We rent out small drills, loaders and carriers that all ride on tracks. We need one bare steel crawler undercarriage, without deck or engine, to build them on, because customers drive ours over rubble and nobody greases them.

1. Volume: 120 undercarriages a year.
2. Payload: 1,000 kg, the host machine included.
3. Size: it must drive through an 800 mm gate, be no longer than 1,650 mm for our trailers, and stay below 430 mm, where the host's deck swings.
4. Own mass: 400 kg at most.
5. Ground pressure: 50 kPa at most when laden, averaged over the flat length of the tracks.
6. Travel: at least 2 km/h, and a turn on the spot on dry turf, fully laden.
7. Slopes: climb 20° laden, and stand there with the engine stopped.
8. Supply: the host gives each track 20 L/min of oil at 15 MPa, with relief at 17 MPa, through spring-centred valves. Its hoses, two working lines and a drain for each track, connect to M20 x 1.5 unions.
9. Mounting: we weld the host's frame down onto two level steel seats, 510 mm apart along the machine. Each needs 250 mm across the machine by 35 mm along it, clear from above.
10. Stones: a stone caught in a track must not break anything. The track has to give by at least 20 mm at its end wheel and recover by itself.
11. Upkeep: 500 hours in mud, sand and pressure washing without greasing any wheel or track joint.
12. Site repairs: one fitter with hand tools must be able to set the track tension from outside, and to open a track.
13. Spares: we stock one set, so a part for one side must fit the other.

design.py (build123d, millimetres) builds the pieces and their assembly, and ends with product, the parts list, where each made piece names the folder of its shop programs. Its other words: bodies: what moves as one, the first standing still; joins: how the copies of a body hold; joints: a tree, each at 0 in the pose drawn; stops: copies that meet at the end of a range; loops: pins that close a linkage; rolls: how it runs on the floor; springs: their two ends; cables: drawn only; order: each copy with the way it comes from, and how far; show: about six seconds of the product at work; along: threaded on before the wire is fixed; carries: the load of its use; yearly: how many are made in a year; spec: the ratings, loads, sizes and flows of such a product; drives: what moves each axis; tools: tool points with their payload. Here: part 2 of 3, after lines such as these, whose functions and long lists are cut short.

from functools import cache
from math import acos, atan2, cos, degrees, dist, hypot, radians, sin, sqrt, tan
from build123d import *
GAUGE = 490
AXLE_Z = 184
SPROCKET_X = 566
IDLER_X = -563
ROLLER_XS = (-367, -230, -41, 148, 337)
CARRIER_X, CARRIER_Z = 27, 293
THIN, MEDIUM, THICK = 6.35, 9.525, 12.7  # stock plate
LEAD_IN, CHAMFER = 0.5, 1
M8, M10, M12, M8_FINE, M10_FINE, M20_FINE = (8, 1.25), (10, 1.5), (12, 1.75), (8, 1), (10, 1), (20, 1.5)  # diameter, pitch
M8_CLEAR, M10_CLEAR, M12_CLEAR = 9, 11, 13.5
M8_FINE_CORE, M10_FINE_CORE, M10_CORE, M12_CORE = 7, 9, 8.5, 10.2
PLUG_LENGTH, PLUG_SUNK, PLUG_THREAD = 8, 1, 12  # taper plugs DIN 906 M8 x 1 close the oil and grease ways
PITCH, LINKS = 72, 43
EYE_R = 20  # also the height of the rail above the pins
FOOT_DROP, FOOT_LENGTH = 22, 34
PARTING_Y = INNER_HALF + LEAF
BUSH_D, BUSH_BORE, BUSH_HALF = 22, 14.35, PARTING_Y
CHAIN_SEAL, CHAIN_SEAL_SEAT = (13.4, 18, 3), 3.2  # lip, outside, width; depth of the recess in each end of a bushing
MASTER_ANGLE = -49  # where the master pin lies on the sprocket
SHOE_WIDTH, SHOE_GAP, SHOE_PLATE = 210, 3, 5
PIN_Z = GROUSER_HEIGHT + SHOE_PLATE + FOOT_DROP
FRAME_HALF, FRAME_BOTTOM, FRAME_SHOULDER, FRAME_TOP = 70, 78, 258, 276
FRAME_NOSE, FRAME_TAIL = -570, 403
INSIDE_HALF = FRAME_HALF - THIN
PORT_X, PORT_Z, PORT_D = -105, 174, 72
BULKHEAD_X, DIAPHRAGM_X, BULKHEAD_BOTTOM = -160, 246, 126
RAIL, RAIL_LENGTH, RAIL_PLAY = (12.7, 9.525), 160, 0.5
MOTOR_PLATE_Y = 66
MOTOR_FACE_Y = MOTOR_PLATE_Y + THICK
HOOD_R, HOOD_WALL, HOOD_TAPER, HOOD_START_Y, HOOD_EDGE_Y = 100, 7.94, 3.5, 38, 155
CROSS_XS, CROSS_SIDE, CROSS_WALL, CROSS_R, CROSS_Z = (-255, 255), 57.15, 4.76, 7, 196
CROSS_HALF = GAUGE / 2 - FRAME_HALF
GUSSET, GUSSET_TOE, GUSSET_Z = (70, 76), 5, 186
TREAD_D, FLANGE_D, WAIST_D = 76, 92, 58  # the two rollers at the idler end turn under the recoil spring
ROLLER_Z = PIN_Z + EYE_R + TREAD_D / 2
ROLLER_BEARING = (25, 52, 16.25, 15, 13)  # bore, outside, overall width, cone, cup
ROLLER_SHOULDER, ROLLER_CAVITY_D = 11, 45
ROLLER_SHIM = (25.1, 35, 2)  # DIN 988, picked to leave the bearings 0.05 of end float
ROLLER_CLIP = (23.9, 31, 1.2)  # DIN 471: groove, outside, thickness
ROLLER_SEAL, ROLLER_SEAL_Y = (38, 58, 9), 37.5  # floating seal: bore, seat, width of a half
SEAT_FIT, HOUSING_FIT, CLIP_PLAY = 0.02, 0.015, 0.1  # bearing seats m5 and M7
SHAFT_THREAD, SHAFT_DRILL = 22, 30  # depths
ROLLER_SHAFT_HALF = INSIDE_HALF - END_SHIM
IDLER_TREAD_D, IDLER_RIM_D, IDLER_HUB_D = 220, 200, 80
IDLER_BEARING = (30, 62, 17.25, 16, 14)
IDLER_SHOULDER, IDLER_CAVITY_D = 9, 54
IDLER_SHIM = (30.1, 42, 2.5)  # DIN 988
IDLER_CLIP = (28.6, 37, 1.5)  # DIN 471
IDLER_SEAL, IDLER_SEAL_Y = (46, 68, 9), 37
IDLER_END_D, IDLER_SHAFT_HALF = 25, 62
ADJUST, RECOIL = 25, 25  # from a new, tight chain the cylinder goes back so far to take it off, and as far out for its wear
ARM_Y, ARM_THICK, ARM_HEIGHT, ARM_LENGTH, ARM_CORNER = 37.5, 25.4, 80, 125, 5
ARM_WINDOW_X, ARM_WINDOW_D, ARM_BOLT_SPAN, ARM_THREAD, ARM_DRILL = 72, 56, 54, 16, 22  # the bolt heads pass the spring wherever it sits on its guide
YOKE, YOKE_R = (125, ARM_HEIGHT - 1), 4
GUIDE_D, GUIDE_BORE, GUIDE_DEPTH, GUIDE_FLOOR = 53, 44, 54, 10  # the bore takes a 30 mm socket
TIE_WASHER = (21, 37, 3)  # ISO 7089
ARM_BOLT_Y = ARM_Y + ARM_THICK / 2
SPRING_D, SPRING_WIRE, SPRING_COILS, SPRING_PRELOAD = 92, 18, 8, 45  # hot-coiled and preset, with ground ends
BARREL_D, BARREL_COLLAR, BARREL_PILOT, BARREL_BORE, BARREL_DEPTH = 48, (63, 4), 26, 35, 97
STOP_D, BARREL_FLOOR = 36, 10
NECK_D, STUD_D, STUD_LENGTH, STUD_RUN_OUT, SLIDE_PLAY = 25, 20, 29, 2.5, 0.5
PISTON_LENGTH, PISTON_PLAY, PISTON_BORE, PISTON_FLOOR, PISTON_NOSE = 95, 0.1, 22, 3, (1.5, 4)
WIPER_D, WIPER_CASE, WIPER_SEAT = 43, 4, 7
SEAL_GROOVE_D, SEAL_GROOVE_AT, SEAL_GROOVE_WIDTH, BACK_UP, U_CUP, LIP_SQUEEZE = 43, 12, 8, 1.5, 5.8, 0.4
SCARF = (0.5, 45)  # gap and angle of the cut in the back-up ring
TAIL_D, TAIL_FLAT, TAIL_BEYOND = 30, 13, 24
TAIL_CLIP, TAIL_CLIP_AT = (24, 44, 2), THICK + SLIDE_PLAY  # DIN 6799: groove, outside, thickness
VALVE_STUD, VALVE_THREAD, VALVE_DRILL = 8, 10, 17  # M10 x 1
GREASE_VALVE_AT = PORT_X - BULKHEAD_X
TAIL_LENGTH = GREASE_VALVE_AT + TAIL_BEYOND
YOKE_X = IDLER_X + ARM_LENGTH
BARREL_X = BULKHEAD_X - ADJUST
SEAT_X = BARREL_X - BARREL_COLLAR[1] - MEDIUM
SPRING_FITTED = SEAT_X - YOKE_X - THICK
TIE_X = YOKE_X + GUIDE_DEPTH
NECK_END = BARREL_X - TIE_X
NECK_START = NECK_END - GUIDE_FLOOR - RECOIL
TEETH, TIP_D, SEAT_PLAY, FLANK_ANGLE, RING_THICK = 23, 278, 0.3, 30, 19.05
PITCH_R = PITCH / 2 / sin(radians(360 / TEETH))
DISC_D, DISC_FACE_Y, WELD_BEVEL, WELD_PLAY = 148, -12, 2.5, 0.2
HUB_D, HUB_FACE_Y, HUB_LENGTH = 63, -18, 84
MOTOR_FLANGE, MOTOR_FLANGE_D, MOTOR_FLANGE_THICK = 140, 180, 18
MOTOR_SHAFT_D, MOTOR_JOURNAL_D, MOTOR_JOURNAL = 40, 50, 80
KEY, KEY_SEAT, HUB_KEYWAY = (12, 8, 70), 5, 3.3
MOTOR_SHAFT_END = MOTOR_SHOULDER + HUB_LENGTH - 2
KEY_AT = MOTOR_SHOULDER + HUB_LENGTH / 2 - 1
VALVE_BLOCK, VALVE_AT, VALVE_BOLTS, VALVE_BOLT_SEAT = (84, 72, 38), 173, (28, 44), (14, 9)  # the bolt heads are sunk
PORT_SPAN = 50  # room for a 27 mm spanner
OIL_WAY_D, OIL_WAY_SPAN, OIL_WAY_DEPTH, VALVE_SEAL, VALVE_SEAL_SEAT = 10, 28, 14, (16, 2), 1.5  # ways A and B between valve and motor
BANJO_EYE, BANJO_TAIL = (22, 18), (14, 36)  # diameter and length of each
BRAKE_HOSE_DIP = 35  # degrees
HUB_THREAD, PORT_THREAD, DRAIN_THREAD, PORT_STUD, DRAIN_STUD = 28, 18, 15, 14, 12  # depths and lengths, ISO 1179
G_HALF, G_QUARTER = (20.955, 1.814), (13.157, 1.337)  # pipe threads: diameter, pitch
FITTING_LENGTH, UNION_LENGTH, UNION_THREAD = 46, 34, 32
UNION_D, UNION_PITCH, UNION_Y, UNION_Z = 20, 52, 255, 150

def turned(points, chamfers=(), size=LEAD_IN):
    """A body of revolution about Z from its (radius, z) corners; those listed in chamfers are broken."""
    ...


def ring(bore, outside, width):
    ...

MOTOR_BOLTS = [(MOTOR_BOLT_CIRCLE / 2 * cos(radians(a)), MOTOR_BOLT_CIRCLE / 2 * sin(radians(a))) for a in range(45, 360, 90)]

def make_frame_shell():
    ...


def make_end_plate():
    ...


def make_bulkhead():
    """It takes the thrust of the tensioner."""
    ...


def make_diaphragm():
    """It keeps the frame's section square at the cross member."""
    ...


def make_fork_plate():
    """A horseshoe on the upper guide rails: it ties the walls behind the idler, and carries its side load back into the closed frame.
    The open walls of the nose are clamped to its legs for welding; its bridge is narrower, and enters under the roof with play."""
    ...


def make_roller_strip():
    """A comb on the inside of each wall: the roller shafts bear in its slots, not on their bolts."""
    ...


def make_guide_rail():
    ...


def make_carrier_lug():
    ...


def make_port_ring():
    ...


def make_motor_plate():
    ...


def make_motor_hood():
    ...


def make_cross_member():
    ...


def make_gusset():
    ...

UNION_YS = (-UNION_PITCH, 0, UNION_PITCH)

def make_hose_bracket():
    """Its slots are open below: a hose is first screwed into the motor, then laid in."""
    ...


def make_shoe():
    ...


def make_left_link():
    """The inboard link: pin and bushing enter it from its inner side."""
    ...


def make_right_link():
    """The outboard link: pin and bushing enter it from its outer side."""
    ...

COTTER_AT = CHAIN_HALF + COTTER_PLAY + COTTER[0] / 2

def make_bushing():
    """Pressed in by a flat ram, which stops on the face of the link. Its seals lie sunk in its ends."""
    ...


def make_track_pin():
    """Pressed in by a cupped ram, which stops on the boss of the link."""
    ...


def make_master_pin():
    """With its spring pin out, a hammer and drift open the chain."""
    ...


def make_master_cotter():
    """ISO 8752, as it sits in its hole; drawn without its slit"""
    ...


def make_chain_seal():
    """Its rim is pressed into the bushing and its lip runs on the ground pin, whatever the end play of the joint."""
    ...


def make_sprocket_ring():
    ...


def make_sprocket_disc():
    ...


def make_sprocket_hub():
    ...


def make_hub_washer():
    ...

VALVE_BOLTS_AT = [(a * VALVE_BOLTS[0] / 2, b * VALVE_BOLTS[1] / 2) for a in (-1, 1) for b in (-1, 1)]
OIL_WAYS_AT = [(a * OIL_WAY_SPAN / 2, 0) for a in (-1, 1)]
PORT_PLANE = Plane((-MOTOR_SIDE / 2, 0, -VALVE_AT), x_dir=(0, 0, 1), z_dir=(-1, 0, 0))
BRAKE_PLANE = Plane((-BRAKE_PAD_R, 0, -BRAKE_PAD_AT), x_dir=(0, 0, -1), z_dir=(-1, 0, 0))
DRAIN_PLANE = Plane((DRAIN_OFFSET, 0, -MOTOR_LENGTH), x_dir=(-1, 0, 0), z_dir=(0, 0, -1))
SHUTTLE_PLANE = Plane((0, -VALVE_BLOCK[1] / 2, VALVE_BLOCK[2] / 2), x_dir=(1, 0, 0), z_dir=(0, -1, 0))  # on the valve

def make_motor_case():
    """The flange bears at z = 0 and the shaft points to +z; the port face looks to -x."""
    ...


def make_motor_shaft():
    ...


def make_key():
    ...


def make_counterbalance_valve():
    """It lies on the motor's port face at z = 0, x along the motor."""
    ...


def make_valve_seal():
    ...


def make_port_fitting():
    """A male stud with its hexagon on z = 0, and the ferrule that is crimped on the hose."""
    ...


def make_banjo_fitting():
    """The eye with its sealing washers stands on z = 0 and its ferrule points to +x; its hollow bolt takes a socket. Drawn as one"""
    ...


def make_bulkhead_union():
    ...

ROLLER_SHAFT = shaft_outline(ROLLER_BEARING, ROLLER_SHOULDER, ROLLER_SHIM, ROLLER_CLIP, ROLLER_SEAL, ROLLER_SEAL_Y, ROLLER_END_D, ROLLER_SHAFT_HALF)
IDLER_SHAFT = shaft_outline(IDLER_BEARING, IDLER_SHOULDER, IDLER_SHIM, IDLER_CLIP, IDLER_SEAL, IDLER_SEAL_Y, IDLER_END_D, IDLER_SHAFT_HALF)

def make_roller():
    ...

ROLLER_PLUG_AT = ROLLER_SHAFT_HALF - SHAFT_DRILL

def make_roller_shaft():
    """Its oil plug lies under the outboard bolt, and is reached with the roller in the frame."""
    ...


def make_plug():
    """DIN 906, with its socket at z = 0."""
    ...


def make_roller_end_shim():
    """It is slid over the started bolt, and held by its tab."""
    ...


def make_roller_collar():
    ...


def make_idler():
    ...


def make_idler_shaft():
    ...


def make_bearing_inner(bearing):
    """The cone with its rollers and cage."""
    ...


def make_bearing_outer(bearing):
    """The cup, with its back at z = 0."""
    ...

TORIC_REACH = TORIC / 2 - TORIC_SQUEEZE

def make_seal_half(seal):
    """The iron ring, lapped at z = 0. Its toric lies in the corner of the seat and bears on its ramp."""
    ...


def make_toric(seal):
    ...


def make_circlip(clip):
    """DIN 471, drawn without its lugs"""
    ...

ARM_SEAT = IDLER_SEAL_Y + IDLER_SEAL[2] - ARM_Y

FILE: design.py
def make_slide_arm():
    """x from the idler shaft to the yoke; the face toward the idler is z = 0."""
    with BuildPart() as arm:
        with BuildSketch() as outline:
            Rectangle(ARM_LENGTH, ARM_HEIGHT, align=(Align.MIN, Align.CENTER))
            fillet(outline.vertices().group_by(Axis.X)[-1], ARM_CORNER)
            Circle(ARM_HEIGHT / 2)
            Circle(IDLER_END_D / 2, mode=Mode.SUBTRACT)
            with Locations((ARM_WINDOW_X, 0)):
                Circle(ARM_WINDOW_D / 2, mode=Mode.SUBTRACT)
        extrude(amount=ARM_THICK)
        Cylinder(IDLER_SEAL[1] / 2, 2 * ARM_SEAT, mode=Mode.SUBTRACT)
        mouths = [(IDLER_SEAL[1] / 2, 0), (IDLER_END_D / 2, ARM_SEAT)]
        chamfer([e for e in arm.edges().filter_by(GeomType.CIRCLE) if any(dist((e.radius, e.arc_center.Z), m) < 1e-6 for m in mouths)], LEAD_IN)
        with Locations(Plane.YZ.offset(ARM_LENGTH)):
            with Locations((-ARM_BOLT_SPAN / 2, ARM_THICK / 2), (ARM_BOLT_SPAN / 2, ARM_THICK / 2)):
                Hole(M10[0] / 2, ARM_THREAD)
                Hole(M10_CORE / 2, ARM_DRILL)
    return arm.part


def make_yoke():
    with BuildPart() as yoke:
        with BuildSketch():
            RectangleRounded(*YOKE, YOKE_R)
            Circle(SPRING_D / 2)
            Circle((GUIDE_D + WELD_PLAY) / 2, mode=Mode.SUBTRACT)
            with GridLocations(2 * ARM_BOLT_Y, ARM_BOLT_SPAN, 2, 2):
                Circle(M10_CLEAR / 2, mode=Mode.SUBTRACT)
        extrude(amount=THICK)
    return yoke.part


def make_spring_guide():
    """A cup, welded into the yoke with its mouth at z = 0. It holds the tie nut clear of the idler when the spring gives."""
    mouth, outside, hole, end = GUIDE_BORE / 2, GUIDE_D / 2, (NECK_D + SLIDE_PLAY) / 2, GUIDE_DEPTH + GUIDE_FLOOR
    return turned([(mouth, 0), (outside, 0), (outside, end), (hole, end), (hole, GUIDE_DEPTH), (mouth, GUIDE_DEPTH)], chamfers=[1, 2], size=WELD_BEVEL)


def make_recoil_spring():
    return ring(SPRING_D - 2 * SPRING_WIRE, SPRING_D, SPRING_FITTED)


def make_spring_seat():
    return ring(GUIDE_D + SLIDE_PLAY, SPRING_D, MEDIUM)


STUD_TIP = NECK_END + STUD_LENGTH
BARREL_END = BARREL_DEPTH + BARREL_FLOOR
CYLINDER_OUTSIDE = [(0, STUD_TIP), (STUD_D / 2, STUD_TIP), (STUD_D / 2, NECK_END), (NECK_D / 2, NECK_END), (NECK_D / 2, NECK_START), (STOP_D / 2, NECK_START),
                    (STOP_D / 2, BARREL_END + (BARREL_D - STOP_D) / 2), (BARREL_D / 2, BARREL_END),
                    (BARREL_D / 2, BARREL_PILOT + (GUIDE_D - BARREL_D) / 2), (GUIDE_D / 2, BARREL_PILOT), (GUIDE_D / 2, BARREL_COLLAR[1]),
                    (BARREL_COLLAR[0] / 2, BARREL_COLLAR[1]), (BARREL_COLLAR[0] / 2, 0)]
CYLINDER_INSIDE = [(WIPER_D / 2, 0), (WIPER_D / 2, WIPER_SEAT), (BARREL_BORE / 2, WIPER_SEAT), (BARREL_BORE / 2, BARREL_DEPTH)]


def make_grease_cylinder():
    """The open end is z = 0. Its neck is the tie rod of the spring, and its shoulder ends the recoil."""
    blank = turned([*CYLINDER_OUTSIDE, *CYLINDER_INSIDE, (0, BARREL_DEPTH)], chamfers=[1, 5, 12, 13, 15], size=CHAMFER)
    with BuildPart() as cylinder:
        add(blank)
        with Locations((0, 0, SEAL_GROOVE_AT)):
            Cylinder(SEAL_GROOVE_D / 2, SEAL_GROOVE_WIDTH, align=(Align.CENTER, Align.CENTER, Align.MIN), mode=Mode.SUBTRACT)
    return cylinder.part


VALVE_SEAT = Plane((TAIL_FLAT, 0, -GREASE_VALVE_AT), x_dir=(0, 0, 1), z_dir=(1, 0, 0))


def make_piston():
    """A plunger; the shoulder that bears on the bulkhead is z = 0. Its tail carries the grease valve to the middle of the port, square to the flat."""
    rod, tail, clip, plug = (BARREL_BORE - PISTON_PLAY) / 2, TAIL_D / 2, -TAIL_CLIP_AT - TAIL_CLIP[2] - CLIP_PLAY, PLUG_THREAD - TAIL_LENGTH
    blank = turned([(PISTON_BORE / 2, PISTON_LENGTH), (PISTON_BORE / 2, PISTON_FLOOR), (M8_FINE_CORE / 2, PISTON_FLOOR), (M8_FINE_CORE / 2, plug),
                    (M8_FINE[0] / 2, plug), (M8_FINE[0] / 2, -TAIL_LENGTH), (tail, -TAIL_LENGTH),
                    (tail, clip), (TAIL_CLIP[0] / 2, clip), (TAIL_CLIP[0] / 2, -TAIL_CLIP_AT), (tail, -TAIL_CLIP_AT), (tail, 0), (rod, 0),
                    (rod, PISTON_LENGTH - PISTON_NOSE[1]), (rod - PISTON_NOSE[0], PISTON_LENGTH)], chamfers=[6], size=CHAMFER)
    with BuildPart() as piston:
        add(blank)
        with Locations((TAIL_FLAT, 0, 0)):
            Box(TAIL_D, TAIL_D, TAIL_LENGTH, align=(Align.MIN, Align.CENTER, Align.MAX), mode=Mode.SUBTRACT)
        with Locations(VALVE_SEAT):
            Hole(M10_FINE[0] / 2, VALVE_THREAD)
            Hole(M10_FINE_CORE / 2, VALVE_DRILL)
    return piston.part


def make_piston_seal():
    """A U-cup with its heel at z = 0; rod and groove press its lips together."""
    rod, groove, middle = BARREL_BORE / 2, SEAL_GROOVE_D / 2, (BARREL_BORE + SEAL_GROOVE_D) / 4
    return turned([(rod + 0.1, 0), (groove - 0.1, 0), (groove + LIP_SQUEEZE, U_CUP), (middle + 1.1, U_CUP), (middle, U_CUP / 2), (middle - 1.1, U_CUP), (rod - LIP_SQUEEZE, U_CUP)])


def make_back_up_ring():
    """Scarf-cut, and wound into its groove."""
    closed = ring(BARREL_BORE, SEAL_GROOVE_D, BACK_UP)
    with BuildPart() as back_up:
        add(closed)
        with Locations((0, 0, BACK_UP / 2)):
            Box(SEAL_GROOVE_D, SCARF[0], 4 * BACK_UP, rotation=(SCARF[1], 0, 0), align=(Align.MIN, Align.CENTER, Align.CENTER), mode=Mode.SUBTRACT)
    return back_up.part


def make_wiper():
    """Its back is z = 0, and its lip points out of the barrel."""
    rod, rim, tip = BARREL_BORE / 2, WIPER_D / 2 + 0.1, WIPER_SEAT - 0.5
    return turned([(rod + 0.5, 0), (rim, 0), (rim, WIPER_CASE), (rod + 2, WIPER_CASE), (rod + 0.4, tip), (rod - LIP_SQUEEZE, tip), (rod + 0.5, WIPER_CASE - 1)])


def make_piston_circlip():
    """DIN 6799: it is pushed on from the side that its mouth looks away from."""
    groove, outside, thickness = TAIL_CLIP
    with BuildPart() as clip:
        with BuildSketch():
            Circle(outside / 2)
            Circle(groove / 2, mode=Mode.SUBTRACT)
            for start in (205, 300):  # the bays between its three lugs
                SlotArc(CenterArc((0, 0), groove * 0.55, start, 35, mode=Mode.PRIVATE), groove * 0.4, mode=Mode.SUBTRACT)
            Polygon((0, 0), (groove * 0.9, groove * 0.4), (groove * 0.9, outside), (-groove * 0.9, outside), (-groove * 0.9, groove * 0.4), align=None, mode=Mode.SUBTRACT)
        extrude(amount=thickness)
    return clip.part


def make_grease_valve():
    """M10 x 1, with a straight nipple. It seals on its washer; slackened by a turn with a 17 mm deep socket, it lets the grease out."""
    with BuildPart() as valve:
        with BuildSketch():
            RegularPolygon(17 / 2, 6, major_radius=False)
        extrude(amount=14)
        Cylinder(M10_FINE[0] / 2, VALVE_STUD, align=(Align.CENTER, Align.CENTER, Align.MAX))
        Cylinder(2.5, 22, align=(Align.CENTER, Align.CENTER, Align.MIN))
        with Locations((0, 0, 22)):
            Sphere(3.25)
    return valve.part


# ---------------------------------------------------------------- screws

def make_cap_screw(d, length, head, key):
    """ISO 4762."""
    blank = turned([(0, -length), (d / 2 - 0.6, -length), (d / 2, 0.6 - length), (d / 2, 0), (head / 2, 0), (head / 2, d), (0, d)], chamfers=[5], size=d / 10)
    with BuildPart() as screw:
        add(blank)
        with BuildSketch(Plane.XY.offset(d)):
            RegularPolygon(key / 2, 6, major_radius=False)
        extrude(amount=-0.55 * d, mode=Mode.SUBTRACT)
    return screw.part


def m20_nut(height, collar=0):
    """A hexagon of that height, and the collar that holds a nylon insert."""
    insert = [(14.1, height), (14.1, height + collar - 2.1), (12, height + collar)] if collar else []
    crown = turned([(10, 0), (15, 0), (17.4, 1.9), (17.4, height - 1.9), (15, height), *insert, (10, height + collar)])
    with BuildPart() as nut:
        with BuildSketch():
            RegularPolygon(15, 6, major_radius=False)
        extrude(amount=height + collar)
        add(crown, mode=Mode.INTERSECT)
    return nut.part


def make_union_nut():
    """ISO 4035."""
    return m20_nut(10)


def make_tie_nut():
    """ISO 10511."""
    return m20_nut(18, 6)


# ---------------------------------------------------------------- the chain's way round the wheels

STEP = 720 / TEETH  # the sprocket's turn for one link
IDLER_PIN_R = hypot(IDLER_TREAD_D / 2 + EYE_R, PITCH / 2)
CARRIER_PIN_R = TREAD_D / 2 + EYE_R


def chain_line(start, sag, peak):
    """The line of the pins, clockwise from the angle start on the sprocket: ground run, idler, and the upper run hanging from the carrier roller."""
    def arc(x, r, first, last):
        return [(x + r * cos(a), AXLE_Z + r * sin(a)) for a in (first + (last - first) * k / 180 for k in range(181))]

    def tangent(x, r, point, side):
        return atan2(point[1] - AXLE_Z, point[0] - x) + side * acos(r / dist(point, (x, AXLE_Z)))

    def hanging(x, r):
        run = [(x + (CARRIER_X - x) * k / 120, AXLE_Z + r + (peak - AXLE_Z - r) * k / 120 - sag * k * (120 - k) / 3600) for k in range(1, 121)]
        return [(a, max(z, AXLE_Z + sqrt(max(r * r - (a - x) ** 2, 0)))) for a, z in run]

    rear, front = (ROLLER_XS[-1] + PITCH, PIN_Z), (ROLLER_XS[0] - PITCH, PIN_Z)
    return [*arc(SPROCKET_X, PITCH_R, radians(start), tangent(SPROCKET_X, PITCH_R, rear, 1)), rear, front,
            *arc(IDLER_X, IDLER_PIN_R, tangent(IDLER_X, IDLER_PIN_R, front, -1), radians(-270)), *hanging(IDLER_X, IDLER_PIN_R),
            *hanging(SPROCKET_X, PITCH_R)[-2::-1], *arc(SPROCKET_X, PITCH_R, radians(90), radians(start))]


def stepped_off(line):
    """Pins along a line, one pitch from each other."""
    pins = [line[0]]
    for a, b in zip(line, line[1:]):
        while dist(b, pins[-1]) >= PITCH and len(pins) < LINKS:
            way = [(q - p) / dist(a, b) for p, q in zip(a, b)]
            along = sum((p - q) * w for p, q, w in zip(pins[-1], a, way))
            along += sqrt(along ** 2 - dist(a, pins[-1]) ** 2 + PITCH ** 2)
            pins.append((a[0] + along * way[0], a[1] + along * way[1]))
    return pins


def chain_pins(turn=0):
    """(x, z) of every pin, the master pin first, after the sprocket has turned clockwise by turn. The slack hangs in the upper run."""
    passed, rest = divmod(turn, STEP)
    peak = CARRIER_Z + CARRIER_PIN_R
    for _ in range(5):
        taut, slack = 0, PITCH
        for _ in range(26):
            pins = stepped_off(chain_line(MASTER_ANGLE + STEP - rest, (taut + slack) / 2, peak))
            if len(pins) == LINKS and dist(pins[-1], pins[0]) > PITCH:
                slack = (taut + slack) / 2
            else:
                taut = (taut + slack) / 2
        a, b = next((a, b) for a, b in zip(pins, pins[1:]) if a[0] <= CARRIER_X < b[0] and a[1] > AXLE_Z)
        rails = [(p, q) for p, q in zip(pins, pins[1:]) if {p, q} & {a, b}]
        peak += CARRIER_PIN_R - min(rail_distance(p, q) for p, q in rails)
    return [pins[(k + 1 + int(passed)) % LINKS] for k in range(LINKS)]


def rail_distance(p, q):
    """From the carrier roller's axis to the link between the pins p and q."""
    share = min(max(((CARRIER_X - p[0]) * (q[0] - p[0]) + (CARRIER_Z - p[1]) * (q[1] - p[1])) / PITCH ** 2, 0), 1)
    return dist((CARRIER_X, CARRIER_Z), (p[0] + share * (q[0] - p[0]), p[1] + share * (q[1] - p[1])))


# ---------------------------------------------------------------- assembly

SIDES = [Pos(0, -GAUGE / 2), Rot(0, 0, 180) * Pos(0, -GAUGE / 2)]
OUT, IN = Rot(90, 0, 0), Rot(-90, 0, 0)  # a piece's z axis points outboard, inboard
AHEAD, ASTERN = Location(Plane((0, 0, 0), (0, -1, 0), (-1, 0, 0))), Location(Plane.YZ)  # toward the idler, toward the sprocket
BOTH = (OUT, IN)
PINS = chain_pins()
LINK_PLACES = [Location(Plane((a[0], 0, a[1]), x_dir=(b[0] - a[0], 0, b[1] - a[1]), z_dir=(0, 1, 0))) for a, b in zip(PINS[-1:] + PINS, PINS)]
WHEEL_CENTRES = [*((x, 0, ROLLER_Z) for x in ROLLER_XS), (CARRIER_X, 0, CARRIER_Z)]
ROLLER_ENDS = [Pos(centre) * way for centre in WHEEL_CENTRES for way in BOTH]
IDLER_ENDS = [Pos(IDLER_X, 0, AXLE_Z) * way for way in BOTH]
SPROCKET = Pos(SPROCKET_X, 0, AXLE_Z) * OUT * Rot(0, 0, MASTER_ANGLE)
MOTOR = Pos(SPROCKET_X, MOTOR_FACE_Y, AXLE_Z) * OUT
MOTOR_SHAFT = MOTOR * Rot(0, 0, MASTER_ANGLE)
PORT_FACE = MOTOR * Location(PORT_PLANE)
WORKING_PORTS = [PORT_FACE * Pos(a * PORT_SPAN / 2, 0, VALVE_BLOCK[2]) for a in (1, -1)]
DRAIN_PORT = MOTOR * Location(DRAIN_PLANE)
BRAKE_PORTS = [MOTOR * Location(BRAKE_PLANE) * Rot(0, 0, BRAKE_HOSE_DIP), PORT_FACE * Location(SHUTTLE_PLANE)]
PISTON, BARREL = (Pos(x, 0, AXLE_Z) * AHEAD for x in (BULKHEAD_X, BARREL_X))
END_SHIMS = [Pos(x, y, z) * OUT * Rot(0, 0, 180 * (z == CARRIER_Z)) for x, _, z in WHEEL_CENTRES for y in (-ROLLER_SHAFT_HALF, INSIDE_HALF)]
BRACKET_XS = [x - CROSS_SIDE / 2 - THIN for x in (CROSS_XS[1], -CROSS_XS[0])]
BRACKETS = [side * Pos(x, UNION_Y, UNION_Z) * ASTERN for side, x in zip(SIDES, BRACKET_XS)]


def on_both_sides(piece, *places):
    return [side * place * piece for side in SIDES for place in places]


def on_links(piece, *places, first=0):
    return on_both_sides(piece, *(link * place for link in LINK_PLACES[first:] for place in places))


def at_ends(piece, ends, z, turn=Location()):
    return on_both_sides(piece, *(end * Pos(0, 0, z) * turn for end in ends))


def torics(ends, seal, seal_y):
    return [end * Pos(0, 0, seal_y + way * (seal[2] - TORIC_REACH)) for end in ends for way in (-1, 1)]


if __name__ == "__main__":
    FLIP = Rot(180, 0, 0)
    SEAL_Y = BUSH_HALF - CHAIN_SEAL_SEAT
    RAIL_Y, RAIL_Z = INSIDE_HALF - RAIL[0] / 2, ARM_HEIGHT / 2 + RAIL_PLAY + RAIL[1] / 2
    gusset, bracket, union, nut = make_gusset(), make_hose_bracket(), make_bulkhead_union(), make_union_nut()
    cross_member, banjo, plug = make_cross_member(), make_banjo_fitting(), make_plug()
    m12x25, m12x30, m10x25, m8x40 = (make_cap_screw(*size) for size in ((12, 25, 18, 10), (12, 30, 18, 10), (10, 25, 16, 8), (8, 40, 13, 6)))
    assembly = Compound(children=[
        *on_both_sides(make_frame_shell(), Pos()),  # Frame shell
        *on_both_sides(make_end_plate(), Pos(FRAME_TAIL, 0) * ASTERN),  # End plate
        *on_both_sides(make_bulkhead(), Pos(BULKHEAD_X, 0) * ASTERN),  # Bulkhead
        *on_both_sides(make_diaphragm(), Pos(DIAPHRAGM_X, 0) * ASTERN),  # Diaphragm
        *on_both_sides(make_fork_plate(), Pos(0, 0, AXLE_Z + RAIL_Z + RAIL[1] / 2)),  # Fork plate
        *on_both_sides(make_roller_strip(), Pos(0, THIN - INSIDE_HALF) * OUT, Pos(0, INSIDE_HALF) * OUT),  # Roller strip
        *on_both_sides(make_guide_rail(), *(Pos(FRAME_NOSE, a * RAIL_Y, AXLE_Z + b * RAIL_Z) for a in (-1, 1) for b in (-1, 1))),  # Guide rail
        *on_both_sides(make_carrier_lug(), *(Pos(CARRIER_X, y, CARRIER_Z) * OUT for y in (-INSIDE_HALF, FRAME_HALF))),  # Carrier lug
        *on_both_sides(make_port_ring(), Pos(PORT_X, -FRAME_HALF, PORT_Z) * OUT),  # Port ring
        *on_both_sides(make_motor_plate(), Pos(SPROCKET_X, MOTOR_PLATE_Y, AXLE_Z) * IN),  # Motor plate
        *on_both_sides(make_motor_hood(), Pos(SPROCKET_X, HOOD_START_Y, AXLE_Z) * IN),  # Motor hood
        *[Pos(x, 0, CROSS_Z) * cross_member for x in CROSS_XS],  # Cross member
        Pos(CROSS_XS[0] + CROSS_SIDE / 2, -CROSS_HALF, GUSSET_Z) * gusset,  # Gusset-1
        Pos(CROSS_XS[0] + CROSS_SIDE / 2, CROSS_HALF, GUSSET_Z + THIN) * FLIP * gusset,  # Gusset-2
        Pos(CROSS_XS[1] - CROSS_SIDE / 2, -CROSS_HALF, GUSSET_Z + THIN) * Rot(0, 180, 0) * gusset,  # Gusset-3
        Pos(CROSS_XS[1] - CROSS_SIDE / 2, CROSS_HALF, GUSSET_Z) * Rot(0, 0, 180) * gusset,  # Gusset-4
        *[place * bracket for place in BRACKETS],  # Hose bracket
        *[place * Pos(y, 0, THIN) * union for place in BRACKETS for y in UNION_YS],  # Bulkhead union
        *[place * Pos(y, 0, 0) * FLIP * nut for place in BRACKETS for y in UNION_YS],  # Union nut
        *on_both_sides(make_motor_case(), MOTOR),  # Motor case
        *on_both_sides(make_motor_shaft(), MOTOR_SHAFT),  # Motor shaft
        *on_both_sides(m12x30, *(MOTOR * Pos(x, y, -MOTOR_FLANGE_THICK) * FLIP for x, y in MOTOR_BOLTS)),  # Motor bolt
        *on_both_sides(make_counterbalance_valve(), PORT_FACE),  # Counterbalance valve
        *on_both_sides(make_valve_seal(), *(PORT_FACE * Pos(x, y, VALVE_SEAL_SEAT / 2) for x, y in OIL_WAYS_AT)),  # Valve seal
        *on_both_sides(m8x40, *(PORT_FACE * Pos(x, y, VALVE_BLOCK[2] - VALVE_BOLT_SEAT[1]) for x, y in VALVE_BOLTS_AT)),  # Valve bolt
        *on_both_sides(make_port_fitting(), *WORKING_PORTS),  # Port fitting
        *on_both_sides(banjo, DRAIN_PORT),  # Drain fitting
        *on_both_sides(banjo, *BRAKE_PORTS),  # Brake fitting
        *on_both_sides(make_key(), MOTOR_SHAFT * Pos(MOTOR_SHAFT_D / 2 - KEY_SEAT, 0, KEY_AT)),  # Key
        *on_both_sides(make_sprocket_ring(), SPROCKET * Pos(0, 0, -RING_THICK / 2)),  # Sprocket ring
        *on_both_sides(make_sprocket_disc(), SPROCKET * Pos(0, 0, -DISC_FACE_Y - THICK)),  # Sprocket disc
        *on_both_sides(make_sprocket_hub(), SPROCKET * Pos(0, 0, -HUB_FACE_Y - HUB_LENGTH)),  # Sprocket hub
        *on_both_sides(make_hub_washer(), SPROCKET * Pos(0, 0, -HUB_FACE_Y)),  # Hub washer
        *on_both_sides(m12x30, SPROCKET * Pos(0, 0, THICK - HUB_FACE_Y)),  # Hub bolt
        *on_both_sides(make_roller(), *ROLLER_ENDS[::2]),  # Roller
        *on_both_sides(make_roller_shaft(), *ROLLER_ENDS[::2]),  # Roller shaft
        *at_ends(make_bearing_inner(ROLLER_BEARING), ROLLER_ENDS, ROLLER_SHOULDER),  # Roller bearing inner
        *at_ends(make_bearing_outer(ROLLER_BEARING), ROLLER_ENDS, ROLLER_SHOULDER),  # Roller bearing outer
        *at_ends(ring(*ROLLER_SHIM), ROLLER_ENDS, ROLLER_SHOULDER + ROLLER_BEARING[2]),  # Roller bearing shim
        *at_ends(make_circlip(ROLLER_CLIP), ROLLER_ENDS, ROLLER_SHAFT[0][1]),  # Roller circlip
        *at_ends(make_seal_half(ROLLER_SEAL), ROLLER_ENDS, ROLLER_SEAL_Y, FLIP),  # Roller seal turning
        *at_ends(make_seal_half(ROLLER_SEAL), ROLLER_ENDS, ROLLER_SEAL_Y),  # Roller seal fixed
        *on_both_sides(make_toric(ROLLER_SEAL), *torics(ROLLER_ENDS, ROLLER_SEAL, ROLLER_SEAL_Y)),  # Roller toric
        *at_ends(make_roller_collar(), ROLLER_ENDS, 0),  # Roller collar
        *at_ends(plug, ROLLER_ENDS[::2], ROLLER_PLUG_AT - PLUG_SUNK),  # Roller oil plug
        *on_both_sides(make_roller_end_shim(), *END_SHIMS),  # Roller end shim
        *at_ends(m12x25, ROLLER_ENDS, FRAME_HALF),  # Roller bolt
        *on_both_sides(make_idler(), IDLER_ENDS[0]),  # Idler
        *on_both_sides(make_idler_shaft(), IDLER_ENDS[0]),  # Idler shaft
        *at_ends(make_bearing_inner(IDLER_BEARING), IDLER_ENDS, IDLER_SHOULDER),  # Idler bearing inner
        *at_ends(make_bearing_outer(IDLER_BEARING), IDLER_ENDS, IDLER_SHOULDER),  # Idler bearing outer
        *at_ends(ring(*IDLER_SHIM), IDLER_ENDS, IDLER_SHOULDER + IDLER_BEARING[2]),  # Idler bearing shim
        *at_ends(make_circlip(IDLER_CLIP), IDLER_ENDS, IDLER_SHAFT[0][1]),  # Idler circlip
        *at_ends(plug, IDLER_ENDS[:1], IDLER_SHAFT_HALF - PLUG_SUNK),  # Idler oil plug
        *at_ends(make_seal_half(IDLER_SEAL), IDLER_ENDS, IDLER_SEAL_Y, FLIP),  # Idler seal turning
        *at_ends(make_seal_half(IDLER_SEAL), IDLER_ENDS, IDLER_SEAL_Y),  # Idler seal fixed
        *on_both_sides(make_toric(IDLER_SEAL), *torics(IDLER_ENDS, IDLER_SEAL, IDLER_SEAL_Y)),  # Idler toric
        *at_ends(make_slide_arm(), IDLER_ENDS, ARM_Y),  # Slide arm
        *on_both_sides(make_yoke(), Pos(YOKE_X, 0, AXLE_Z) * ASTERN),  # Yoke
        *on_both_sides(make_spring_guide(), Pos(YOKE_X, 0, AXLE_Z) * ASTERN),  # Spring guide
        *on_both_sides(m10x25, *(Pos(YOKE_X + THICK, a * ARM_BOLT_Y, AXLE_Z + b * ARM_BOLT_SPAN / 2) * ASTERN for a in (-1, 1) for b in (-1, 1))),  # Yoke bolt
        *on_both_sides(make_recoil_spring(), Pos(SEAT_X, 0, AXLE_Z) * AHEAD),  # Recoil spring
        *on_both_sides(make_spring_seat(), Pos(SEAT_X, 0, AXLE_Z) * ASTERN),  # Spring seat
        *on_both_sides(make_grease_cylinder(), BARREL),  # Grease cylinder
        *on_both_sides(ring(*TIE_WASHER), Pos(TIE_X, 0, AXLE_Z) * AHEAD),  # Tie washer
        *on_both_sides(make_tie_nut(), Pos(TIE_X - TIE_WASHER[2], 0, AXLE_Z) * AHEAD),  # Tie nut
        *on_both_sides(make_piston(), PISTON),  # Piston
        *on_both_sides(make_piston_seal(), BARREL * Pos(0, 0, SEAL_GROOVE_AT + BACK_UP)),  # Piston seal
        *on_both_sides(make_back_up_ring(), BARREL * Pos(0, 0, SEAL_GROOVE_AT)),  # Back-up ring
        *on_both_sides(make_wiper(), BARREL * Pos(0, 0, WIPER_SEAT) * FLIP),  # Wiper
        *on_both_sides(plug, PISTON * Pos(0, 0, PLUG_SUNK - TAIL_LENGTH) * FLIP),  # Piston plug
        *on_both_sides(make_piston_circlip(), PISTON * Pos(0, 0, -TAIL_CLIP_AT - TAIL_CLIP[2])),  # Piston circlip
        *on_both_sides(make_grease_valve(), PISTON * Location(VALVE_SEAT)),  # Grease valve
        *on_links(make_shoe(), Pos(SHOE_GAP / 2, -FOOT_DROP) * OUT),  # Shoe
        *on_links(make_left_link(), Pos(0, 0, PARTING_Y)),  # Left link
        *on_links(make_right_link(), Pos(0, 0, -PARTING_Y)),  # Right link
        *on_links(make_bushing(), Pos()),  # Bushing
        *on_links(make_chain_seal(), Pos(0, 0, SEAL_Y), Pos(0, 0, -SEAL_Y) * FLIP),  # Chain seal
        *on_links(make_track_pin(), Pos(PITCH, 0), first=1),  # Track pin
        *on_both_sides(make_master_pin(), LINK_PLACES[0] * Pos(PITCH, 0)),  # Master pin
        *on_both_sides(make_master_cotter(), LINK_PLACES[0] * Pos(PITCH, 0, COTTER_AT) * Rot(0, 90, 0)),  # Master cotter
    ])


# ---------------------------------------------------------------- product

BARE, DARK, QUENCHED = "#5a4f49 steel", "#4a4a4d steel", "#303033 steel"  # uncoated: the scale of mill, forge and hardening shop
BLACK = "blackened steel"
MILD, S355, C45, CRMO, CASE = "mild steel S235", "structural steel S355", "steel C45", "alloy steel 42CrMo4", "case-hardening steel 16MnCr5"
BORON = "bolt steel 23MnB4"
MOTOR_NAME = "orbital hydraulic motor 400 cm3, 15 MPa, 800 N m, with spring-applied brake"
BANJO_NAME = "banjo hose fitting G1/4 with hollow bolt and sealing washers, DN6"


def made(name, material, finish, **more):
    return {name: {"folder": name.lower().replace(" ", "_"), "material": material, "finish": finish, **more}}


def bought(name, sold_as, grams, material="steel", finish="steel", **more):
    return {name: {"bought": sold_as, "grams": grams, "material": material, "finish": finish, **more}}

def thread(male, size, start, end):
    return {"male": male, "d": size[0], "pitch": size[1], "from": list(start), "to": list(end)}


def port(size, face, depth, at=(0, 0)):
    """A tapped hole that goes into a face."""
    return thread(False, size, *([round(v, 4) for v in face.from_local_coords((*at, z))] for z in (0, -depth)))


PIECES = {
    **made("Frame shell", S355, BARE), **made("End plate", S355, BARE), **made("Bulkhead", S355, BARE),
    **made("Diaphragm", S355, BARE), **made("Fork plate", S355, BARE),
    **made("Roller strip", S355, BARE), **made("Guide rail", MILD, BARE), **made("Carrier lug", S355, BARE),
    **made("Port ring", MILD, BARE), **made("Motor hood", S355, BARE), **made("Cross member", MILD, BARE),
    **made("Gusset", S355, BARE), **made("Hose bracket", S355, BARE),
    **made("Motor plate", S355, BARE, threads=[thread(False, M12, (x, y, 0), (x, y, THICK)) for x, y in MOTOR_BOLTS]),
    **made("Sprocket ring", C45, QUENCHED), **made("Sprocket disc", S355, BARE), **made("Sprocket hub", S355, BARE),
    **made("Hub washer", S355, BARE), **made("Roller", C45, BLACK), **made("Roller collar", C45, BLACK),
    **made("Roller shaft", C45, "steel", threads=[port(M8_FINE, Plane.XY.offset(ROLLER_PLUG_AT), PLUG_THREAD),
                                                  *(port(M12, end.offset(ROLLER_SHAFT_HALF), SHAFT_THREAD) for end in (Plane.XY, Plane.YX))]),
    **made("Idler", CRMO, BLACK), **made("Idler shaft", C45, "steel", threads=[port(M8_FINE, Plane.XY.offset(IDLER_SHAFT_HALF), PLUG_THREAD)]),
    **made("Slide arm", C45, BLACK, threads=[
        thread(False, M10, (ARM_LENGTH, y, ARM_THICK / 2), (ARM_LENGTH - ARM_THREAD, y, ARM_THICK / 2)) for y in (ARM_BOLT_SPAN / 2, -ARM_BOLT_SPAN / 2)]),
    **made("Yoke", S355, BLACK), **made("Spring guide", S355, BLACK), **made("Spring seat", S355, BLACK),
    **made("Recoil spring", "spring steel", "black paint"),
    **made("Grease cylinder", C45, BLACK, threads=[thread(True, M20_FINE, (0, 0, STUD_TIP), (0, 0, NECK_END + STUD_RUN_OUT))]),
    **made("Piston", C45, "chrome", threads=[port(M10_FINE, VALVE_SEAT, VALVE_THREAD), port(M8_FINE, Plane.YX.offset(TAIL_LENGTH), PLUG_THREAD)]),
    **made("Shoe", BORON, DARK), **made("Left link", C45, QUENCHED), **made("Right link", C45, QUENCHED),
    **made("Bushing", CASE, QUENCHED), **made("Track pin", CASE, QUENCHED), **made("Master pin", CRMO, "steel"),
    **bought("Motor case", MOTOR_NAME, 14800, "cast iron", "#858080 paint", threads=[
        *(port(M8, PORT_PLANE, PORT_THREAD, at) for at in VALVE_BOLTS_AT), *(port(G_QUARTER, face, DRAIN_THREAD) for face in (BRAKE_PLANE, DRAIN_PLANE))]),
    **bought("Motor shaft", MOTOR_NAME, 2200, threads=[thread(False, M12, (0, 0, MOTOR_SHAFT_END), (0, 0, MOTOR_SHAFT_END - HUB_THREAD))]),
    **bought("Counterbalance valve", "dual counterbalance valve with brake shuttle, G1/2, 40 L/min", 1550, finish="zinc steel", threads=[
        port(G_QUARTER, SHUTTLE_PLANE, DRAIN_THREAD), *(port(G_HALF, Plane.XY.offset(VALVE_BLOCK[2]), PORT_THREAD, (a * PORT_SPAN / 2, 0)) for a in (1, -1))]),
    **bought("Port fitting", "hose fitting G1/2 male with face seal, DN10", 120, finish="zinc steel",
             threads=[thread(True, G_HALF, (0, 0, 0), (0, 0, -PORT_STUD))]),
    **bought("Drain fitting", BANJO_NAME, 80, finish="zinc steel", threads=[thread(True, G_QUARTER, (0, 0, 0), (0, 0, -DRAIN_STUD))]),
    **bought("Brake fitting", BANJO_NAME, 80, finish="zinc steel", threads=[thread(True, G_QUARTER, (0, 0, 0), (0, 0, -DRAIN_STUD))]),
    **bought("Bulkhead union", "bulkhead hose union M20x1.5", 140, finish="zinc steel", threads=[thread(True, M20_FINE, (0, 0, 0), (0, 0, -UNION_THREAD))]),
    **bought("Grease valve", "track adjuster grease valve M10x1, straight nipple", 35, finish="zinc steel",
             threads=[thread(True, M10_FINE, (0, 0, 0), (0, 0, -VALVE_STUD))]),
    **bought("Key", "parallel key DIN 6885 A 12x8x70", 51),
    **bought("Roller bearing inner", "taper roller bearing 30205, 25x52x16.25", 100), **bought("Roller bearing outer", "taper roller bearing 30205, 25x52x16.25", 50),
    **bought("Idler bearing inner", "taper roller bearing 30206, 30x62x17.25", 150), **bought("Idler bearing outer", "taper roller bearing 30206, 30x62x17.25", 80),
    **bought("Roller bearing shim", "support washer DIN 988 25x35x2", 7), **bought("Idler bearing shim", "support washer DIN 988 30x42x2.5", 13),
    **bought("Roller end shim", "slotted shim for M12, 1 mm, from a set of 0.3 to 2", 3),
    **{name: {"bought": "taper screw plug DIN 906 M8x1", "grams": 2, "material": "steel", "finish": "zinc steel",
              "threads": [thread(True, M8_FINE, (0, 0, 0), (0, 0, -PLUG_LENGTH))]} for name in ("Roller oil plug", "Idler oil plug", "Piston plug")},
    **bought("Roller seal turning", "floating face seal 38x58x18", 40, "cast iron", BLACK),
    **bought("Roller seal fixed", "floating face seal 38x58x18", 40, "cast iron", BLACK),
    **bought("Idler seal turning", "floating face seal 46x68x18", 55, "cast iron", BLACK),
    **bought("Idler seal fixed", "floating face seal 46x68x18", 55, "cast iron", BLACK),
    **bought("Roller circlip", "circlip DIN 471 25x1.2", 2, "spring steel", BLACK, flexible=True),
    **bought("Idler circlip", "circlip DIN 471 30x1.5", 3, "spring steel", BLACK, flexible=True),
    **bought("Piston circlip", "E-clip DIN 6799 24", 8, "spring steel", BLACK),
    **bought("Master cotter", "spring pin ISO 8752 4x20", 1.3, "spring steel", BLACK),
    **bought("Chain seal", "polyurethane pin lip seal 14x18x3", 0.2, "TPU", "black rubber"),
    **bought("Piston seal", "polyurethane U-cup rod seal 35x43x5.8, 400 bar", 3, "TPU", "blue rubber"),
    **bought("Back-up ring", "scarf-cut back-up ring 35x43x1.5", 1, "acetal (POM)", "white plastic", flexible=True),
    **bought("Wiper", "polyurethane rod wiper 35x43x4/6.5", 3, "TPU", "blue rubber"),
    **{name: {"bought": f"ORING {size}", "material": "rubber NBR"} for name, size in (("Valve seal", "16x2"), ("Roller toric", "47x6"), ("Idler toric", "57x6"))},
    # Every screw, and each union nut, goes in with medium-strength threadlocker
    "Motor bolt": {"bought": "ISO4762 M12x30"},
    "Hub bolt": {"bought": "ISO4762 M12x30", "finish": "zinc steel"}, "Roller bolt": {"bought": "ISO4762 M12x25", "finish": "zinc steel"},
    "Yoke bolt": {"bought": "ISO4762 M10x25"}, "Valve bolt": {"bought": "ISO4762 M8x40"},
    "Tie washer": {"bought": "ISO7089 M20"}, "Tie nut": {"bought": "ISO10511 M20x1.5"}, "Union nut": {"bought": "ISO4035 M20x1.5"},
}

SIDE_NAMES = ("near", "far")
ROLLERS = len(WHEEL_CENTRES)
SEATED_LINKS = (LINKS - 3, 1)  # the link by which each sprocket draws its chain as it starts forward
UNDER_SPROCKET, GROUND_RUN = (2, 3), 17  # the links that leave the teeth, and the first at the idler
BEND_BACK, BEND_IN = 5, 38  # what a chain joint allows, from straight
ALL_WHEELS = {f"roller {k + 1}": TREAD_D for k in range(ROLLERS - 1)} | {"carrier roller": TREAD_D, "idler": 2 * IDLER_PIN_R}


def copies(side, piece, per_side=1, first=0, count=None):
    """The names of a piece's copies on one side."""
    return [f"{piece}-{side * per_side + k + 1}" for k in range(first, first + count if count else per_side)]


def point(side, x, y, z):
    return [round(v, 4) for v in (SIDES[side] * Pos(x, y, z)).position]


def way(side, x, y, z):
    return [x, y, z] if side == 0 else [-x, -y, z]


def put(names, direction=None, travel=None, **more):
    return {"put": names, **({"from": direction, "travel": travel} if direction else {}), **more}


def link_copies(side, k):
    """Bushing, left and right link, shoe, two seals and the pin of link k."""
    pin = copies(side, "Track pin", LINKS - 1, k - 1, 1) if k else copies(side, "Master pin")
    return [copies(side, piece, LINKS, k, 1)[0] for piece in ("Bushing", "Left link", "Right link", "Shoe")] + copies(side, "Chain seal", 2 * LINKS, 2 * k, 2) + pin


def headings(pins):
    """How far each link has turned clockwise."""
    return [-degrees(atan2(b[1] - a[1], b[0] - a[0])) for a, b in zip(pins[-1:] + pins, pins)]


def bends(pins):
    """The angle at each pin, toward the inside of the loop."""
    turned_by = headings(pins)
    return [(b - a + 180) % 360 - 180 for a, b in zip(turned_by, turned_by[1:] + turned_by[:1])]


def closing_pin(side):
    return (SEATED_LINKS[side] + LINKS // 2) % LINKS


@cache
def track_pose(side, links):
    """The joints of one track after the unit has driven so many links toward +x."""
    name, sense = SIDE_NAMES[side], (1, -1)[side]
    pins = chain_pins(sense * links * STEP)
    return {f"{name} sprocket": round(sense * links * STEP, 4), f"{name} mesh": 0,
            **{f"{name} {wheel}": round(sense * degrees(2 * links * PITCH / d), 2) for wheel, d in ALL_WHEELS.items()},
            **{f"{name} pin {k + 1}": round(now - drawn, 4) for k, (drawn, now) in enumerate(zip(bends(PINS), bends(pins))) if k != closing_pin(side)}}


BODIES, JOINS, JOINTS, LOOPS, STOPS, SPRINGS, DRIVES, HOSES = {"frame": ["Frame shell-1"]}, [], [], [], [], [], [], []
FRAME_STEPS, DRIVE_STEPS, WHEEL_STEPS, CHAIN_STEPS = [], [], [], []


def hinge(side, name, on, x, z):
    JOINTS.append({"name": name, "type": "hinge", "on": on, "moves": name, "at": point(side, x, 0, z), "axis": way(side, 0, 1, 0)})


def hose(d, start, end, bowed=False):
    """A hose between two fittings, each with its z axis pointing into the hose."""
    leaving, span = start.z_axis.direction, end.position - start.position
    points = [(start.position, leaving), (end.position, -end.z_axis.direction)]
    if bowed:  # one open turn of a helix gives it slack, for it shortens under pressure
        line = Axis((0, 0, 0), -span)
        aside = leaving.cross(span).normalized() * span.length * tan(radians(leaving.get_angle(span))) / radians(360)
        points[1:1] = [(start.position + span * turn / 360 + aside - aside.rotate(line, turn), leaving.rotate(line, turn)) for turn in range(45, 360, 45)]
    return {"d": d, "finish": "black rubber", "through": [["frame", [round(v, 3) for v in at], [round(v, 4) for v in heading]] for at, heading in points]}


def sealed_wheel(side, kind, k, per_side, body, carrier, end_piece):
    """A wheel on its fixed shaft, with bearings, circlips, floating seals and end pieces. Returns the steps that build it."""
    wheel, shaft, plug = (copies(side, piece, per_side, k, 1)[0] for piece in (kind, f"{kind} shaft", f"{kind} oil plug"))
    inner, outer, shim, clip, turning, fixed, ends = (copies(side, piece, 2 * per_side, 2 * k, 2) for piece in (
        f"{kind} bearing inner", f"{kind} bearing outer", f"{kind} bearing shim", f"{kind} circlip", f"{kind} seal turning", f"{kind} seal fixed", end_piece))
    rubber = copies(side, f"{kind} toric", 4 * per_side, 4 * k, 4)
    in_wheel, in_end = rubber[::2], rubber[1::2]
    BODIES[body] = [wheel, *outer, *turning, *in_wheel]
    BODIES.setdefault(carrier, []).extend([shaft, plug, *inner, *shim, *clip, *fixed, *in_end, *ends])
    steps = [put([wheel]), put([shaft], way(side, 0, -1, 0), 130)]
    for n, outward in enumerate((way(side, 0, -1, 0), way(side, 0, 1, 0))):
        JOINS.extend([[outer[n], wheel, "press"], [inner[n], shaft, "press"], [clip[n], shaft, "snap"], [in_wheel[n], wheel, "press"], [turning[n], in_wheel[n], "press"],
                      [in_end[n], ends[n], "press"], [fixed[n], in_end[n], "press"], [ends[n], shaft, "press"]])
        steps += [put([inner[n], outer[n]], outward, 70), put([shim[n]], outward, 50), put([clip[n]], outward, 50), put([in_wheel[n]], outward, 50),
                  put([turning[n], fixed[n]], outward, 50), put([in_end[n]], outward, 40), put([ends[n]], outward, 40)]
    # The closed wheel is leak-tested and filled with SAE 30 oil through its shaft; the oil reaches the seal faces through the open bearings
    return [*steps, put([plug], way(side, 0, -1, 0), 45)]


for side, name in enumerate(SIDE_NAMES):
    def one(piece):
        return copies(side, piece)[0]
    up, down, outboard, inboard, ahead, astern = (way(side, *v) for v in ((0, 0, 1), (0, 0, -1), (0, -1, 0), (0, 1, 0), (-1, 0, 0), (1, 0, 0)))

    # Side frame: MIG fillet welds, made in a jig with dummy roller shafts and slide arms in place. The beads are not drawn
    shell, rails = one("Frame shell"), copies(side, "Guide rail", 4)
    bulkheads, strips, lugs = [one("Bulkhead"), one("Diaphragm")], copies(side, "Roller strip", 2), copies(side, "Carrier lug", 2)
    JOINS += [[piece, shell, "weld"] for piece in (*bulkheads, *strips, *rails[::2], *lugs, one("Fork plate"), one("Port ring"), one("End plate"))]
    JOINS += [[rail, one("Fork plate"), "weld"] for rail in rails[1::2]]
    JOINS += [[one(a), one(b), "weld"] for a, b in (("Motor plate", "End plate"), ("Motor hood", "Motor plate"), ("Motor hood", "End plate"))]
    FRAME_STEPS += [
        {"group": f"{name} motor mount", "steps": [put([one("End plate")]), put([one("Motor plate")], astern, 30), put([one("Motor hood")], outboard, 60)]},
        {"group": f"{name} fork", "steps": [put([one("Fork plate")]), put(rails[1::2], down, 15)]},
        {"group": f"{name} frame", "steps": [put([shell]), put(bulkheads, down, 200), put([f"@{name} fork"], ahead, 240), put(strips, down, 60), put(rails[::2], ahead, 170),
                                             put(lugs, up, 80), put([one("Port ring")], outboard, 20), put([f"@{name} motor mount"], astern, 30)]}]

    # Travel drive: the motor turns the sprocket through its key, with 800 N m at 15 MPa and 900 at the 17 MPa of the host's relief valve.
    # That is 6 and 6.75 kN of pull; a laden turn on the spot, on turf and with the whole track bearing, takes about 5.9 kN
    hub, disc, wheel = one("Sprocket hub"), one("Sprocket disc"), one("Sprocket ring")
    BODIES[f"{name} sprocket"] = [one("Motor shaft"), one("Key"), hub, disc, wheel, one("Hub washer"), one("Hub bolt")]
    JOINS += [[hub, disc, "weld"], [disc, wheel, "weld"]]
    hinge(side, f"{name} sprocket", "frame", SPROCKET_X, AXLE_Z)
    DRIVES += [{"joint": f"{name} sprocket", "by": [one("Motor case"), one("Motor shaft")], "rated": 800, "peak": 900, "speed": 270, "brake": True}]
    DRIVE_STEPS += [
        {"group": f"{name} motor", "steps": [put([one("Motor case"), one("Motor shaft")]), put(copies(side, "Brake fitting", 2, 0, 1), ahead, 15)]},
        put([f"@{name} motor"], path=[way(side, 0, 112, 0), way(side, 60, 0, 0), way(side, 0, 63, 0), [0, 0, 200]]),
        *(put(copies(side, "Motor bolt", 4, first, 2), path=[way(side, 0, 130, 0), [0, 0, rise]]) for first, rise in ((0, 160), (2, -140))),
        put([one("Key")], [round(v, 4) for v in (SIDES[side] * MOTOR_SHAFT).x_axis.direction], 15),
        {"group": f"{name} sprocket", "steps": [put([disc]), put([hub], outboard, 85), put([wheel], outboard, 30)]},
        put([f"@{name} sprocket"], outboard, 95), put([one("Hub washer")], outboard, 20), put([one("Hub bolt")], outboard, 35),
        {"group": f"{name} valve", "steps": [put([one("Counterbalance valve")]), put(copies(side, "Valve seal", 2), astern, 10)]},
        put([f"@{name} valve"], path=[way(side, -5, 0, 0), [0, 0, 150]]), put(copies(side, "Valve bolt", 4), path=[way(side, -55, 0, 0), [0, 0, 150]]),
        put(copies(side, "Port fitting", 2), path=[way(side, -30, 0, 0), [0, 0, 150]]), put([one("Drain fitting")], inboard, 15),
        put(copies(side, "Brake fitting", 2, 1, 1), down, 15),
        put(copies(side, "Bulkhead union", 3), down, 40), put(copies(side, "Union nut", 3), ahead, 30)]
    # Two-wire hoses of the compact kind (2SC), bought with their fittings crimped on. They stand among the cables
    unions = [BRACKETS[side] * Pos(y, 0, THIN + UNION_LENGTH) for y in UNION_YS]
    working = [SIDES[side] * place * Pos(0, 0, FITTING_LENGTH) for place in WORKING_PORTS]
    drain, brake, shuttle = (SIDES[side] * place * Pos(BANJO_TAIL[1], 0, BANJO_EYE[1] / 2) * Rot(0, 90, 0) for place in (DRAIN_PORT, *BRAKE_PORTS))
    HOSES += [hose(17, working[0], unions[0], bowed=True), hose(17, working[1], unions[1], bowed=True), hose(12, drain, unions[2]), hose(12, shuttle, brake)]

    # Rollers
    bolts, shims = (copies(side, piece, 2 * ROLLERS) for piece in ("Roller bolt", "Roller end shim"))
    for k, ((x, _, z), roller) in enumerate(zip(WHEEL_CENTRES, ALL_WHEELS)):
        WHEEL_STEPS += [{"group": f"{name} {roller}", "steps": sealed_wheel(side, "Roller", k, ROLLERS, f"{name} {roller}", "frame", "Roller collar")},
                        put([f"@{name} {roller}"], down if z == ROLLER_Z else up, 100)]
        hinge(side, f"{name} {roller}", "frame", x, z)
    WHEEL_STEPS += [put(bolts[::2], outboard, 30), put(bolts[1::2], inboard, 30), put(shims[:-2], down, 40), put(shims[-2:], up, 40)]  # the bolts are tightened last

    # Idler and tensioner: grease sets the cylinder, and the spring gives when a stone gets into the chain
    cylinder, yoke, guide, yoke_bolts = one("Grease cylinder"), one("Yoke"), one("Spring guide"), copies(side, "Yoke bolt", 4)
    seals = [one("Piston seal"), one("Back-up ring"), one("Wiper")]
    BODIES[f"{name} adjuster"] = [cylinder, one("Spring seat"), one("Recoil spring"), one("Tie washer"), one("Tie nut"), *seals]
    BODIES[f"{name} recoil"] = [yoke, guide, *yoke_bolts]
    JOINS += [[guide, yoke, "weld"], [one("Piston circlip"), one("Piston"), "snap"], [one("Wiper"), cylinder, "press"]]
    WHEEL_STEPS += [
        {"group": f"{name} idler", "steps": sealed_wheel(side, "Idler", 0, 1, f"{name} idler", f"{name} recoil", "Slide arm")},
        {"group": f"{name} piston", "steps": [put([one("Piston")]), put([one("Piston plug")], astern, 15)]},
        {"group": f"{name} yoke", "steps": [put([yoke]), put([guide], astern, 20)]},
        {"group": f"{name} tensioner", "steps": [  # a press holds the spring at its fitted length while the nut goes on
            put([cylinder]), *(put([seal], astern, 25) for seal in seals), put([one("Spring seat")], ahead, 230), put([one("Recoil spring")], ahead, 225), put([f"@{name} yoke"], ahead, 70),
            put([one("Tie washer")], ahead, 60), put([one("Tie nut")], ahead, 60), put([f"@{name} piston"], astern, 80),
            put([f"@{name} idler"], ahead, 40), put(yoke_bolts, astern, 35)]},
        put([f"@{name} tensioner"], ahead, 450), put([one("Piston circlip")], down, 130), put([one("Grease valve")], outboard, 90)]
    # The grease behind the piston moves and holds the adjuster. Pumped out against a new chain, it only closes the recoil, and the piston stays in its barrel
    JOINTS += [{"name": f"{name} adjuster", "type": "slide", "on": "frame", "moves": f"{name} adjuster", "at": point(side, BARREL_X, 0, AXLE_Z), "axis": astern,
                "range": [-ADJUST, ADJUST], "after": {f"{name} recoil": RECOIL}, "holds_by": "load"},
               {"name": f"{name} recoil", "type": "slide", "on": f"{name} adjuster", "moves": f"{name} recoil", "at": point(side, YOKE_X, 0, AXLE_Z), "axis": astern,
                "range": [0, RECOIL]}]
    hinge(side, f"{name} idler", f"{name} recoil", IDLER_X, AXLE_Z)
    STOPS += [{"joint": f"{name} adjuster", "at": ADJUST, "between": [cylinder, bulkheads[0]]},
              {"joint": f"{name} adjuster", "at": -ADJUST, "between": [one("Idler"), link_copies(side, LINKS // 2 - 1)[1]]},
              {"joint": f"{name} recoil", "at": 0, "between": [guide, one("Tie washer")]},
              {"joint": f"{name} recoil", "at": RECOIL, "between": [guide, cylinder]}]
    SPRINGS += [{"copy": one("Recoil spring"), "from": [f"{name} adjuster", point(side, SEAT_X, 0, AXLE_Z)], "to": [f"{name} recoil", point(side, YOKE_X + THICK, 0, AXLE_Z)]}]

    # Chain: every link is a body, and the last pin closes the loop.
    seated = SEATED_LINKS[side]
    JOINTS += [{"name": f"{name} mesh", "type": "hinge", "on": f"{name} sprocket", "moves": f"{name} link {seated + 1}",
                "at": point(side, PINS[seated - 1][0], 0, PINS[seated - 1][1]), "axis": inboard, "range": [-STEP, 0], "limp": True}]
    for k, bend in enumerate(bends(PINS)):
        bushing, left, right, shoe, seal_in, seal_out, pin = BODIES[f"{name} link {k + 1}"] = link_copies(side, k)
        JOINS += [[a, link, how] for link in (left, right) for a, how in ((bushing, "press"), (shoe, "weld"))] + [[seal, bushing, "press"] for seal in (seal_in, seal_out)]
        if k:
            JOINS += [[pin, left, "press"], [pin, right, "press"]]
        else:
            BODIES[f"{name} link 1"].append(one("Master cotter"))
            JOINS += [[pin, right, "press"], [one("Master cotter"), pin, "press"]]
        here, after, at = f"{name} link {k + 1}", f"{name} link {(k + 1) % LINKS + 1}", point(side, PINS[k][0], 0, PINS[k][1])
        if k == closing_pin(side):
            LOOPS += [{"between": [here, after], "at": at, "axis": inboard}]
        else:
            onward = (k - seated) % LINKS < LINKS // 2
            JOINTS += [{"name": f"{name} pin {k + 1}", "type": "hinge", "on": here if onward else after, "moves": after if onward else here, "at": at,
                        "axis": inboard if onward else outboard, "range": [round(-BEND_BACK - bend, 1), round(BEND_IN - bend, 1)], "limp": True}]
    # Each pair of links is welded to its shoe and reamed, and gets its bushing and seals. The bushing is packed with grease between the seals,
    # so that the joint is full when the track press has driven the pin in. The chain is then wrapped round the wheels with the idler let back,
    # and closed by the master pin. The steps build it link by link in its place
    for k in (0, *range(LINKS - 1, 0, -1)):
        bushing, left, right, shoe, seal_in, seal_out, pin = link_copies(side, k)
        link, bend = f"{name} link {k + 1}", bends(PINS)[k]
        outward = [-round(v, 4) for v in (SIDES[side] * LINK_PLACES[k]).y_axis.direction]
        backward = [-round(v, 4) for v in (SIDES[side] * LINK_PLACES[(k + (bend > 0)) % LINKS]).x_axis.direction]
        CHAIN_STEPS += [{"group": link, "steps": [put([shoe]), put([left, right], [-v for v in outward], 20), put([bushing], outboard, 60),
                                                  put([seal_in], inboard, 8), put([seal_out], outboard, 8)]},
                        put([f"@{link}"], outward, 60) if k in (0, *UNDER_SPROCKET) else put([f"@{link}"], backward, 45)]
        if k in UNDER_SPROCKET:  # the ground run is dragged ahead to let these in between the teeth
            CHAIN_STEPS[-1]["aside"] = {copy: way(side, -45, 0, round(PIN_Z - max(PINS[later - 1][1], PINS[later][1]), 1))
                                        for later in range(k + 1, GROUND_RUN) for copy in link_copies(side, later)[:-1]}
        elif k and bend > 0.01:
            CHAIN_STEPS[-1]["turn"] = {"at": point(side, PINS[k][0], 0, PINS[k][1]), "axis": inboard, "angle": round(bend, 2)}
    CHAIN_STEPS[-1]["aside"] = {copy: way(side, 150, 0, 0) for copy in link_copies(side, 0)[:-1]}  # the free end of the chain
    CHAIN_STEPS += [put(copies(side, "Track pin", LINKS - 1), outboard, 70), put([one("Master pin")], outboard, 80),
                    put([one("Master cotter")], path=[[-round(25 * v, 4) for v in (SIDES[side] * LINK_PLACES[0]).x_axis.direction], way(side, 0, 90, 0), way(side, 150, 0, 0)])]

for n, member in enumerate(("Cross member-1", "Cross member-2")):
    JOINS += [[member, f"Frame shell-{k}", "weld"] for k in (1, 2)] + [[f"Hose bracket-{2 - n}", member, "weld"]]
    JOINS += [[f"Gusset-{2 * n + k}", other, "weld"] for k in (1, 2) for other in (member, f"Frame shell-{k}")]
